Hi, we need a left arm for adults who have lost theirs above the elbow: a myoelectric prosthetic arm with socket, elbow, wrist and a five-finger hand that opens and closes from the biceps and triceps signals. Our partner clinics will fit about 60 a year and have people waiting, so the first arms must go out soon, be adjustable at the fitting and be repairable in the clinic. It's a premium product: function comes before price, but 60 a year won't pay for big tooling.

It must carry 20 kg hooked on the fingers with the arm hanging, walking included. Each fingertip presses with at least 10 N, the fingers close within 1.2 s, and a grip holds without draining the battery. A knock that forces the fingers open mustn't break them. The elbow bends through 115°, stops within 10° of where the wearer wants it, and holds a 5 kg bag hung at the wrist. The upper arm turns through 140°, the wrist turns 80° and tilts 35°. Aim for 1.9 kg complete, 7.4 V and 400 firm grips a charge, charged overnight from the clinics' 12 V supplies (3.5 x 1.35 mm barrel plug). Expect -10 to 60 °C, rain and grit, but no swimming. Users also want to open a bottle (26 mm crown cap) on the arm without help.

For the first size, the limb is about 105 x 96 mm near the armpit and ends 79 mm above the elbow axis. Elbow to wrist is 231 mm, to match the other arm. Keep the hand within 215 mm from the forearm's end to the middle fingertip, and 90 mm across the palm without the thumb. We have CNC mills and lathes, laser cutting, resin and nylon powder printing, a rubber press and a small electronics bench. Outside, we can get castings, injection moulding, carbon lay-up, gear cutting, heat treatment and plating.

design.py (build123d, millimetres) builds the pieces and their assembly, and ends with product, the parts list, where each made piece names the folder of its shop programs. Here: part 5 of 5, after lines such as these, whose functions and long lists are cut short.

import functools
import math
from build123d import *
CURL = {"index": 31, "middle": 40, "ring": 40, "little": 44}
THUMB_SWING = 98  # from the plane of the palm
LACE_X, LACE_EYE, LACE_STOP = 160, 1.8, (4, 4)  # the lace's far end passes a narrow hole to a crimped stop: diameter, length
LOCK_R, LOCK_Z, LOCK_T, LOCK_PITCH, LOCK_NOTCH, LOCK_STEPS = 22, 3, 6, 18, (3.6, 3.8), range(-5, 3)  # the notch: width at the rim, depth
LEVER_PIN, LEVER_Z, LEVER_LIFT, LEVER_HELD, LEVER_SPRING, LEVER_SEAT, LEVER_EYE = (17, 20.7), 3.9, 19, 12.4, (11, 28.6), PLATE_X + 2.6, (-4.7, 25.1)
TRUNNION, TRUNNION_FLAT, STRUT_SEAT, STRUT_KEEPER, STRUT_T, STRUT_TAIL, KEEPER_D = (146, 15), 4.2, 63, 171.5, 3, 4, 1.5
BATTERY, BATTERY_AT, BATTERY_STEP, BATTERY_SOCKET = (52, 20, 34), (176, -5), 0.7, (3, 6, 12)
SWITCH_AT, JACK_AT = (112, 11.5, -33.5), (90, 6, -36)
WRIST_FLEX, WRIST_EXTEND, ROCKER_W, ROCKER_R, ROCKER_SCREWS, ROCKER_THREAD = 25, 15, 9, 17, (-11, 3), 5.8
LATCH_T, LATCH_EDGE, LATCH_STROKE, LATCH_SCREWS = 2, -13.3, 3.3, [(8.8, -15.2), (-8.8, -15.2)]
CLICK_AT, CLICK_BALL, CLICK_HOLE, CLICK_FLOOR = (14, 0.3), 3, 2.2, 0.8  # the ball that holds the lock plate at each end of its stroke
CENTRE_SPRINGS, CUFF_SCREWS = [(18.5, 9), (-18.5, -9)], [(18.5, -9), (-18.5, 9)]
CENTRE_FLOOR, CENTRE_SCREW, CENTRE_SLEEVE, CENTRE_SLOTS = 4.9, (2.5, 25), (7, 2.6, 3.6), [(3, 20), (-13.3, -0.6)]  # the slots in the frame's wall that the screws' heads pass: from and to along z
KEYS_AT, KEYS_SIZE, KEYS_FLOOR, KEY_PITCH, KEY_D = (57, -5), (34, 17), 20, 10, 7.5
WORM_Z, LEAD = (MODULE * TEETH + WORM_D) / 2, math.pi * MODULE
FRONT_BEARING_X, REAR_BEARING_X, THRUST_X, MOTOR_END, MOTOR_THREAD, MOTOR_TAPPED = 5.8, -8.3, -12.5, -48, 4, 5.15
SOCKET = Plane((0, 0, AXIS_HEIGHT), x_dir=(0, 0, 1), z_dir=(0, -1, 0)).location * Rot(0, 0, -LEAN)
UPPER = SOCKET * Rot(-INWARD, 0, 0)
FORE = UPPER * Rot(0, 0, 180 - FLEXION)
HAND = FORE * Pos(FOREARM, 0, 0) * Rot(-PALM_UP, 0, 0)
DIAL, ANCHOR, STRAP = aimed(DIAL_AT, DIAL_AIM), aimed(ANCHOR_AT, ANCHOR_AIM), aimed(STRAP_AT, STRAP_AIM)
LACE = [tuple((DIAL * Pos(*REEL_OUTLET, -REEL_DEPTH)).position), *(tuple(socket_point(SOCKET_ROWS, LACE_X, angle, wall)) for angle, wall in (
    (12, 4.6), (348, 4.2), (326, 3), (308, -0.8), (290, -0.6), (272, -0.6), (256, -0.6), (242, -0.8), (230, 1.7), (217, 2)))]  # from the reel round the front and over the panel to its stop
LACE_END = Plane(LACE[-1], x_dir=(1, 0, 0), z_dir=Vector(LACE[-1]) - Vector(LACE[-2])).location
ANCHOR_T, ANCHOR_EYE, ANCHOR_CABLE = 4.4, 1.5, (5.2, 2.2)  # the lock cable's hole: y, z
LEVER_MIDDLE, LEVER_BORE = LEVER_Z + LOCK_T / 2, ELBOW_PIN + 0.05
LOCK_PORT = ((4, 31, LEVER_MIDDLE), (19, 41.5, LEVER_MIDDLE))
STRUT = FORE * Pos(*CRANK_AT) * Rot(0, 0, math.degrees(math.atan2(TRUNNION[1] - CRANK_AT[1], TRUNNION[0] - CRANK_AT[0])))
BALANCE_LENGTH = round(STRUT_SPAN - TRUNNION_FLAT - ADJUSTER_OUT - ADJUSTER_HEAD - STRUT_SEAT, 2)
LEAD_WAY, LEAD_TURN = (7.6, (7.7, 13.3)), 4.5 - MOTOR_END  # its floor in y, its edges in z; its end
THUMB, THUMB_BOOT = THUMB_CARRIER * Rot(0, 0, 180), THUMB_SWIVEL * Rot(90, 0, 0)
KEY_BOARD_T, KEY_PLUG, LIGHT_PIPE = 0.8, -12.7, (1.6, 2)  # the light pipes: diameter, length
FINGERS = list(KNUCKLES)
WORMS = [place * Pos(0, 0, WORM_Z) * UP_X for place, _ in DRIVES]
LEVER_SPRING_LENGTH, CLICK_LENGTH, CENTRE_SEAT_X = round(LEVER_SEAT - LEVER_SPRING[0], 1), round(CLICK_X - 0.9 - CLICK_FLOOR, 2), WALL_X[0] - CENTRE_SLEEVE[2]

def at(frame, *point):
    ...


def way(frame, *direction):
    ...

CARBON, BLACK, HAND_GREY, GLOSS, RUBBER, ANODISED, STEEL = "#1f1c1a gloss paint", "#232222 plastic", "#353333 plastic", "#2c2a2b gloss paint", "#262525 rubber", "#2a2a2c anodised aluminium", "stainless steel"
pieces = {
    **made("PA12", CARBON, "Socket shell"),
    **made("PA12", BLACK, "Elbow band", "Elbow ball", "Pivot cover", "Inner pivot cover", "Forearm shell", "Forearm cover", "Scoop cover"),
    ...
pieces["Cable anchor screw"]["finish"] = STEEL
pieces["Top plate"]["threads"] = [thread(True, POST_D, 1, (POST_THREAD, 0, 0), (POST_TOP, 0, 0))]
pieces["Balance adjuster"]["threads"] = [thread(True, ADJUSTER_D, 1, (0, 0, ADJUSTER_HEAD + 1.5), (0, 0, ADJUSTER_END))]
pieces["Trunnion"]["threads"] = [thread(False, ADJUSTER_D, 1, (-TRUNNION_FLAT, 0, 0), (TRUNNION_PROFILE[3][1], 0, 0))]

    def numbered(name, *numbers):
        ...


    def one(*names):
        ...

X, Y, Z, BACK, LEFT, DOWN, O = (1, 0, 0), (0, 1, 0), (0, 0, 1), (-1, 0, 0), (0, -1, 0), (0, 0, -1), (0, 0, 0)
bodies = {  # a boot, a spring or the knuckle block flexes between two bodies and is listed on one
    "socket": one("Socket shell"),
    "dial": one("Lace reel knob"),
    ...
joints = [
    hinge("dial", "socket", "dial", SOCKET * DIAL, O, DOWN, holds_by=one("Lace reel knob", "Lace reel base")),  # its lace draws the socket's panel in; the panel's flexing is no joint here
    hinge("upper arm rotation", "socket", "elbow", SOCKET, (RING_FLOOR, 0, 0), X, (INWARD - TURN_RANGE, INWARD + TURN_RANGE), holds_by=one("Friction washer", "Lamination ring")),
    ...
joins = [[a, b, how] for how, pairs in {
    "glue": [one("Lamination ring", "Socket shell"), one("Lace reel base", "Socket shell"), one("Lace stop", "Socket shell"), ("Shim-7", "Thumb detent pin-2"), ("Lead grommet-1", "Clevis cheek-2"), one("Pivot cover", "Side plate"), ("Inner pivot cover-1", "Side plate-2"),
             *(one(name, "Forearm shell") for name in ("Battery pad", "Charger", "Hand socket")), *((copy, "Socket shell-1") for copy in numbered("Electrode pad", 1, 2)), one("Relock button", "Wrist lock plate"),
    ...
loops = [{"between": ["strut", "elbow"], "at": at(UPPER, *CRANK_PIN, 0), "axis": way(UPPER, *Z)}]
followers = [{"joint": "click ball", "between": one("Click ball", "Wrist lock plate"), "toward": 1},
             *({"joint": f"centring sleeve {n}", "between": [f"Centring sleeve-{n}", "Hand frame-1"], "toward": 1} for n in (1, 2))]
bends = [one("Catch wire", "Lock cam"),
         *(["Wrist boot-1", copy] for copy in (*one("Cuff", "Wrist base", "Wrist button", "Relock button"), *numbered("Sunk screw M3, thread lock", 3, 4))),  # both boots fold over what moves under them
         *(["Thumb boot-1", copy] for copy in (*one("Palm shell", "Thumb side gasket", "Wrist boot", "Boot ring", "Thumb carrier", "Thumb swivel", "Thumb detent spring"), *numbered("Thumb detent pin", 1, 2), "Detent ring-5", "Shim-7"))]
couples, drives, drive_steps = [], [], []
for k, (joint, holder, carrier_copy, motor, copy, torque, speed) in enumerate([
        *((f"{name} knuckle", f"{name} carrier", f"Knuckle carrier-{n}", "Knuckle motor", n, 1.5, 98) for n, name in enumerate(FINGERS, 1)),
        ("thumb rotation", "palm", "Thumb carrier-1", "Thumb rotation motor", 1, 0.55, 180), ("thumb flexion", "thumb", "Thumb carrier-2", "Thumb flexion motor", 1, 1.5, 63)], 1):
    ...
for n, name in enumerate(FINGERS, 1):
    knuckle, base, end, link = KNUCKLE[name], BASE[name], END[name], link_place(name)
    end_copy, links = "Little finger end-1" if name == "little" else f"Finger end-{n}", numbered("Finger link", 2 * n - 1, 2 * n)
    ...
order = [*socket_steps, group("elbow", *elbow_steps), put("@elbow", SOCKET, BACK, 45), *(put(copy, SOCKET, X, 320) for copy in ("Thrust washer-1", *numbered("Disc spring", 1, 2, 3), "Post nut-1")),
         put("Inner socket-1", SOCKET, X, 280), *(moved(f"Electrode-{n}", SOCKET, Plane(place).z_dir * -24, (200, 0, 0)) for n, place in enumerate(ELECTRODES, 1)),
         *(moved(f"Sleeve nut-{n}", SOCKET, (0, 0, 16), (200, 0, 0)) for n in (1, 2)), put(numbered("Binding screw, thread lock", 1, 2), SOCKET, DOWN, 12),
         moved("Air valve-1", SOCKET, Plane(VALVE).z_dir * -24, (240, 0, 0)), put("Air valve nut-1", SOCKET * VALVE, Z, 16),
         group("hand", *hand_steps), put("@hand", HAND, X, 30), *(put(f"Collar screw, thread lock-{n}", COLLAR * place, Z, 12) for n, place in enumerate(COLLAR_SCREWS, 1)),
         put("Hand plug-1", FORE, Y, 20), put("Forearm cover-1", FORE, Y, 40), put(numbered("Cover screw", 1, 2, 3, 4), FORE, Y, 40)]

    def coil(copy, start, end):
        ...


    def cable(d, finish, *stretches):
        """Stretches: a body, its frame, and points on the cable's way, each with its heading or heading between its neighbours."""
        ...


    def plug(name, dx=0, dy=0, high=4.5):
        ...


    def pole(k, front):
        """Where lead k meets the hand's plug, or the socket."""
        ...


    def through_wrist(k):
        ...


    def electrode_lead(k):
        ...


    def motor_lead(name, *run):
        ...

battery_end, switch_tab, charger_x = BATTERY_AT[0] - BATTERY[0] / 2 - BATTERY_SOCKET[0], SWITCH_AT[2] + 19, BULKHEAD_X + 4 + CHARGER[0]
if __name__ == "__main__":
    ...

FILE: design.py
    # Supply: the battery gives 7.4 V, 3 A at most, through the charger's load switch, the power switch and the hand's plug (two poles each way) to plug J1 of the control board.
    # The charge socket takes 12 V to the charger, which watches the battery's thermistor, charges with 8.4 V, 1 A, and meanwhile cuts the hand and the electrodes off.
    # On the board: a 4 A fuse; 7.4 V to three double bridges (1.5 A limit a finger, 1 A a thumb motor) and to the electrodes (2 mA); a regulator gives 3.3 V, 60 mA, for controller, encoders and lights.
    # Each motor has a flat six-core lead (two cores from its bridge, four for its encoder) to J2 to J7. The electrodes reach two analogue inputs by the hand's plug and J8; buttons and lights hang on J9.
    # The electrodes' leads unplug at the electrodes, and their plugs pass the post's bore.
    # There are no brakes: the worms lock themselves, so the controller tightens two motors at a time and stays under the fuse. It catches a worm that creeps under load by its encoder. The power switch stops all drives.
    cables = [  # the last three are the battery's pull ribbon, the dial's lace and the elbow lock's wire rope
        *(electrode_lead(k) for k in range(2)),
        *(cable(1.4, "grey plastic", *through_wrist(k), ("palm", HAND, (34.5, 2 + k, 4), plug("electrodes", 0, 2 * k - 1))) for k in range(2)),
        cable(2.8, "black plastic", ("forearm", FORE, (battery_end, -7, -9, *BACK), (122, -8, -14), (100, -4, -15), (88, 7, -13.5), (charger_x, 10, -14, *BACK))),
        cable(2, "black plastic", ("forearm", FORE, (*JACK_AT[:2], JACK_AT[2] + 17, *Z), (90, 13, -15), (86, 17, -21), (charger_x, 15, -24, *BACK))),
        cable(1.4, "red plastic", ("forearm", FORE, (charger_x, 18, -14, *X), (98, 17, -12.5), (107, 15.5, -11.3), (SWITCH_AT[0], SWITCH_AT[1] + 3.5, switch_tab, *DOWN))),
        cable(1.4, "red plastic", ("forearm", FORE, (SWITCH_AT[0], SWITCH_AT[1] - 3.5, switch_tab, *Z), (108, 5.5, -11.5), (101, 5.5, -14.5), pole(2, 0))),
        cable(1.4, "black plastic", ("forearm", FORE, (charger_x, 9, -18, *X), (85, 5.5, -16.5), (91.5, 5.5, -16), pole(3, 0))),
        cable(1.4, "red plastic", *through_wrist(2), ("palm", HAND, (33.7, 8, 9), (34.5, 17, 6), plug("battery", 1.25, 0, 7))),
        cable(1.4, "black plastic", *through_wrist(3), ("palm", HAND, (32.5, 9, 9), (32.5, 17.5, 5.5), plug("battery", -1.25, 0, 7))),
        motor_lead("index", (47, -19, 7), (43.6, -4, 1)), motor_lead("middle", (46, 0, 7)), motor_lead("ring", (45, 11.5, 6)), motor_lead("little", (38, 28.5, 6), (44, 25.5, -1)),
        cable(0.8, "orange plastic", ("palm", WORMS[4], (0, 0, MOTOR_END, *DOWN)), ("palm", HAND, plug("thumb rotation"))),
        cable(0.8, "orange plastic", ("thumb", HAND * THUMB, (-MOTOR_END, 0, WORM_Z, *X), (LEAD_TURN - 1, 3.3, 10.5, *Y), (-MOTOR_END - 1, 6.7, 10.5, *BACK), (20, 6.9, 10.5, *BACK), (-8, 6.9, 10.5, *BACK)), ("thumb base", HAND * THUMB_BOOT, (3, 3, 12), (-3, 0, 15)),
              ("palm", HAND, (38.5, -18, -1.5), (36.5, -20, 7), (37.5, -14, 12), (41, -8.5, 5), plug("thumb flexion"))),
        cable(0.8, "orange plastic", ("palm", HAND, (KEYS_AT[0] + KEY_PLUG, KEYS_AT[1], KEYS_FLOOR - 4.5, *DOWN), (48, -1, 8), (57, 1.5, 5.5), plug("buttons"))),
        cable(0.5, "red fabric", ("forearm", FORE, (battery_end + BATTERY_SOCKET[0], -12, 11, *BACK), (120, -14.5, 12), (100, -13.8, 11), (93, -13.5, 6), (100, -13.8, 1), (120, -14.5, 1), (battery_end + BATTERY_SOCKET[0], -12, 2, *X))),  # the finger loop that draws the battery out
        cable(0.9, "black plastic", ("socket", SOCKET, *LACE), ("socket", SOCKET * LACE_END, (0, 0, LACE_STOP[1], *Z))),
        # The bow is tugged with the other hand. It is 125 long from anchor to band, of which the turntable's stops take up 109 at most.
        cable(1.6, STEEL, ("socket", SOCKET * ANCHOR, (2, *ANCHOR_CABLE, *BACK), (-10, *ANCHOR_CABLE, *BACK)), ("socket", SOCKET, (82.5, 60.5, 0), (59, 67, -23), (39.5, 70, -33), (26.5, 56, -22)),
              ("elbow", UPPER, LOCK_PORT[1], (12, 36.6, LEVER_MIDDLE)), ("lock lever", UPPER, (2, 29.8, LEVER_Z - 1), (*LEVER_EYE, LEVER_Z - 1))),
    ]
    grip = lambda angle: {f"{name} knuckle": angle - CURL[name] for name in FINGERS}

    setting, show = dict.fromkeys(("upper arm rotation", "elbow lock", "elbow", "wrist rotation", "wrist lock", "wrist flexion", *(f"{name} spread" for name in FINGERS)), 0), []
    for seconds, move in ((0.5, {"elbow lock": LEVER_LIFT, **grip(3)}), (1.1, {"elbow lock": LEVER_HELD, "elbow": -3 * LOCK_PITCH, "upper arm rotation": 25, "wrist rotation": 35}),
                          (0.7, {"wrist lock": LATCH_STROKE, **grip(42), "thumb flexion": 40}), (1.3, {"elbow lock": LEVER_LIFT, "elbow": LOCK_PITCH, "upper arm rotation": -20, "wrist rotation": -20, "wrist flexion": WRIST_FLEX}),
                          (0.6, {"elbow lock": 0, "wrist lock": 0, "thumb rotation": 30 - THUMB_SWING}), (1.2, {**grip(80), "index knuckle": 65 - CURL["index"], "thumb flexion": 101})):
        setting = setting | move
        show.append({"move": setting, "seconds": seconds})
    product = {
        "name": "Myoelectric prosthetic arm with five-digit hand",
        "yearly": 60,
        "pieces": pieces, "bodies": bodies, "joins": joins, "joints": joints, "loops": loops, "followers": followers, "couples": couples, "drives": drives, "bends": bends, "cables": cables, "order": order,
        "stops": [{"joint": joint, "at": next(j for j in joints if j["name"] == joint)["range"][end], "between": one(a, b)} for joint, ends, a, b in (
            ("upper arm rotation", (0, 1), "Turntable stop pin", "Lamination ring"), ("elbow", (0, 1), "Lock wheel", "Elbow buffer"), ("elbow lock", (1,), "Lock lever", "Top plate"),
            ("wrist rotation", (0, 1), "Wrist stop pin", "Wrist collar"), ("wrist lock", (0, 1), "Wrist lock plate", "Wrist base"), ("wrist flexion", (0, 1), "Hand frame", "Wrist base")) for end in ends],
        "springs": [coil("Balance spring-1", ("strut", STRUT, STRUT_SEAT, 0, 0), ("trunnion", STRUT, STRUT_SEAT + BALANCE_LENGTH, 0, 0)),
                    coil("Lever spring-1", ("lock lever", UPPER, *LEVER_SPRING, LEVER_MIDDLE), ("elbow", UPPER, LEVER_SEAT, LEVER_SPRING[1], LEVER_MIDDLE)),
                    coil("Click spring-1", ("wrist", HAND, CLICK_FLOOR, *CLICK_AT), ("click ball", HAND, CLICK_FLOOR + CLICK_LENGTH, *CLICK_AT)),
                    *(coil(f"Centring spring-{n}", ("wrist", HAND, CENTRE_FLOOR, *p), (f"centring sleeve {n}", HAND, CENTRE_SEAT_X, *p)) for n, p in enumerate(CENTRE_SPRINGS, 1))],
        # The hand's carrying load, hooked with the arm hanging: a handle lies on the four finger bases 30 to 37 from the knuckles, which is 1.5 to 1.8 N m on each detent and self-locking worm, and 2.2 to 2.7 in walking
        "tools": [{"on": "Hand frame-1", "at": at(HAND, 88, 0, -8), "payload_kg": 20}],
        "carries": [{"on": numbered("Finger base", 1, 2, 3, 4), "newtons": 200, "way": way(HAND, *X)}],
        "stands": False, "mounted": ["Socket shell-1"],  # worn on the limb; the harness and its lifting cable are left out
        "show": show,
        # O-ring and cable seal close the wrist, the two boots are bonded at both ends, sponge strips close the shells' seam, the knuckle block lies close on the carriers, and the boards are varnished. In the forearm, the tags of charge socket and switch are potted once their leads are soldered.
        "spec": {"grams": 1900, "volts": 7.4, "celsius": [-10, 60]},
    }
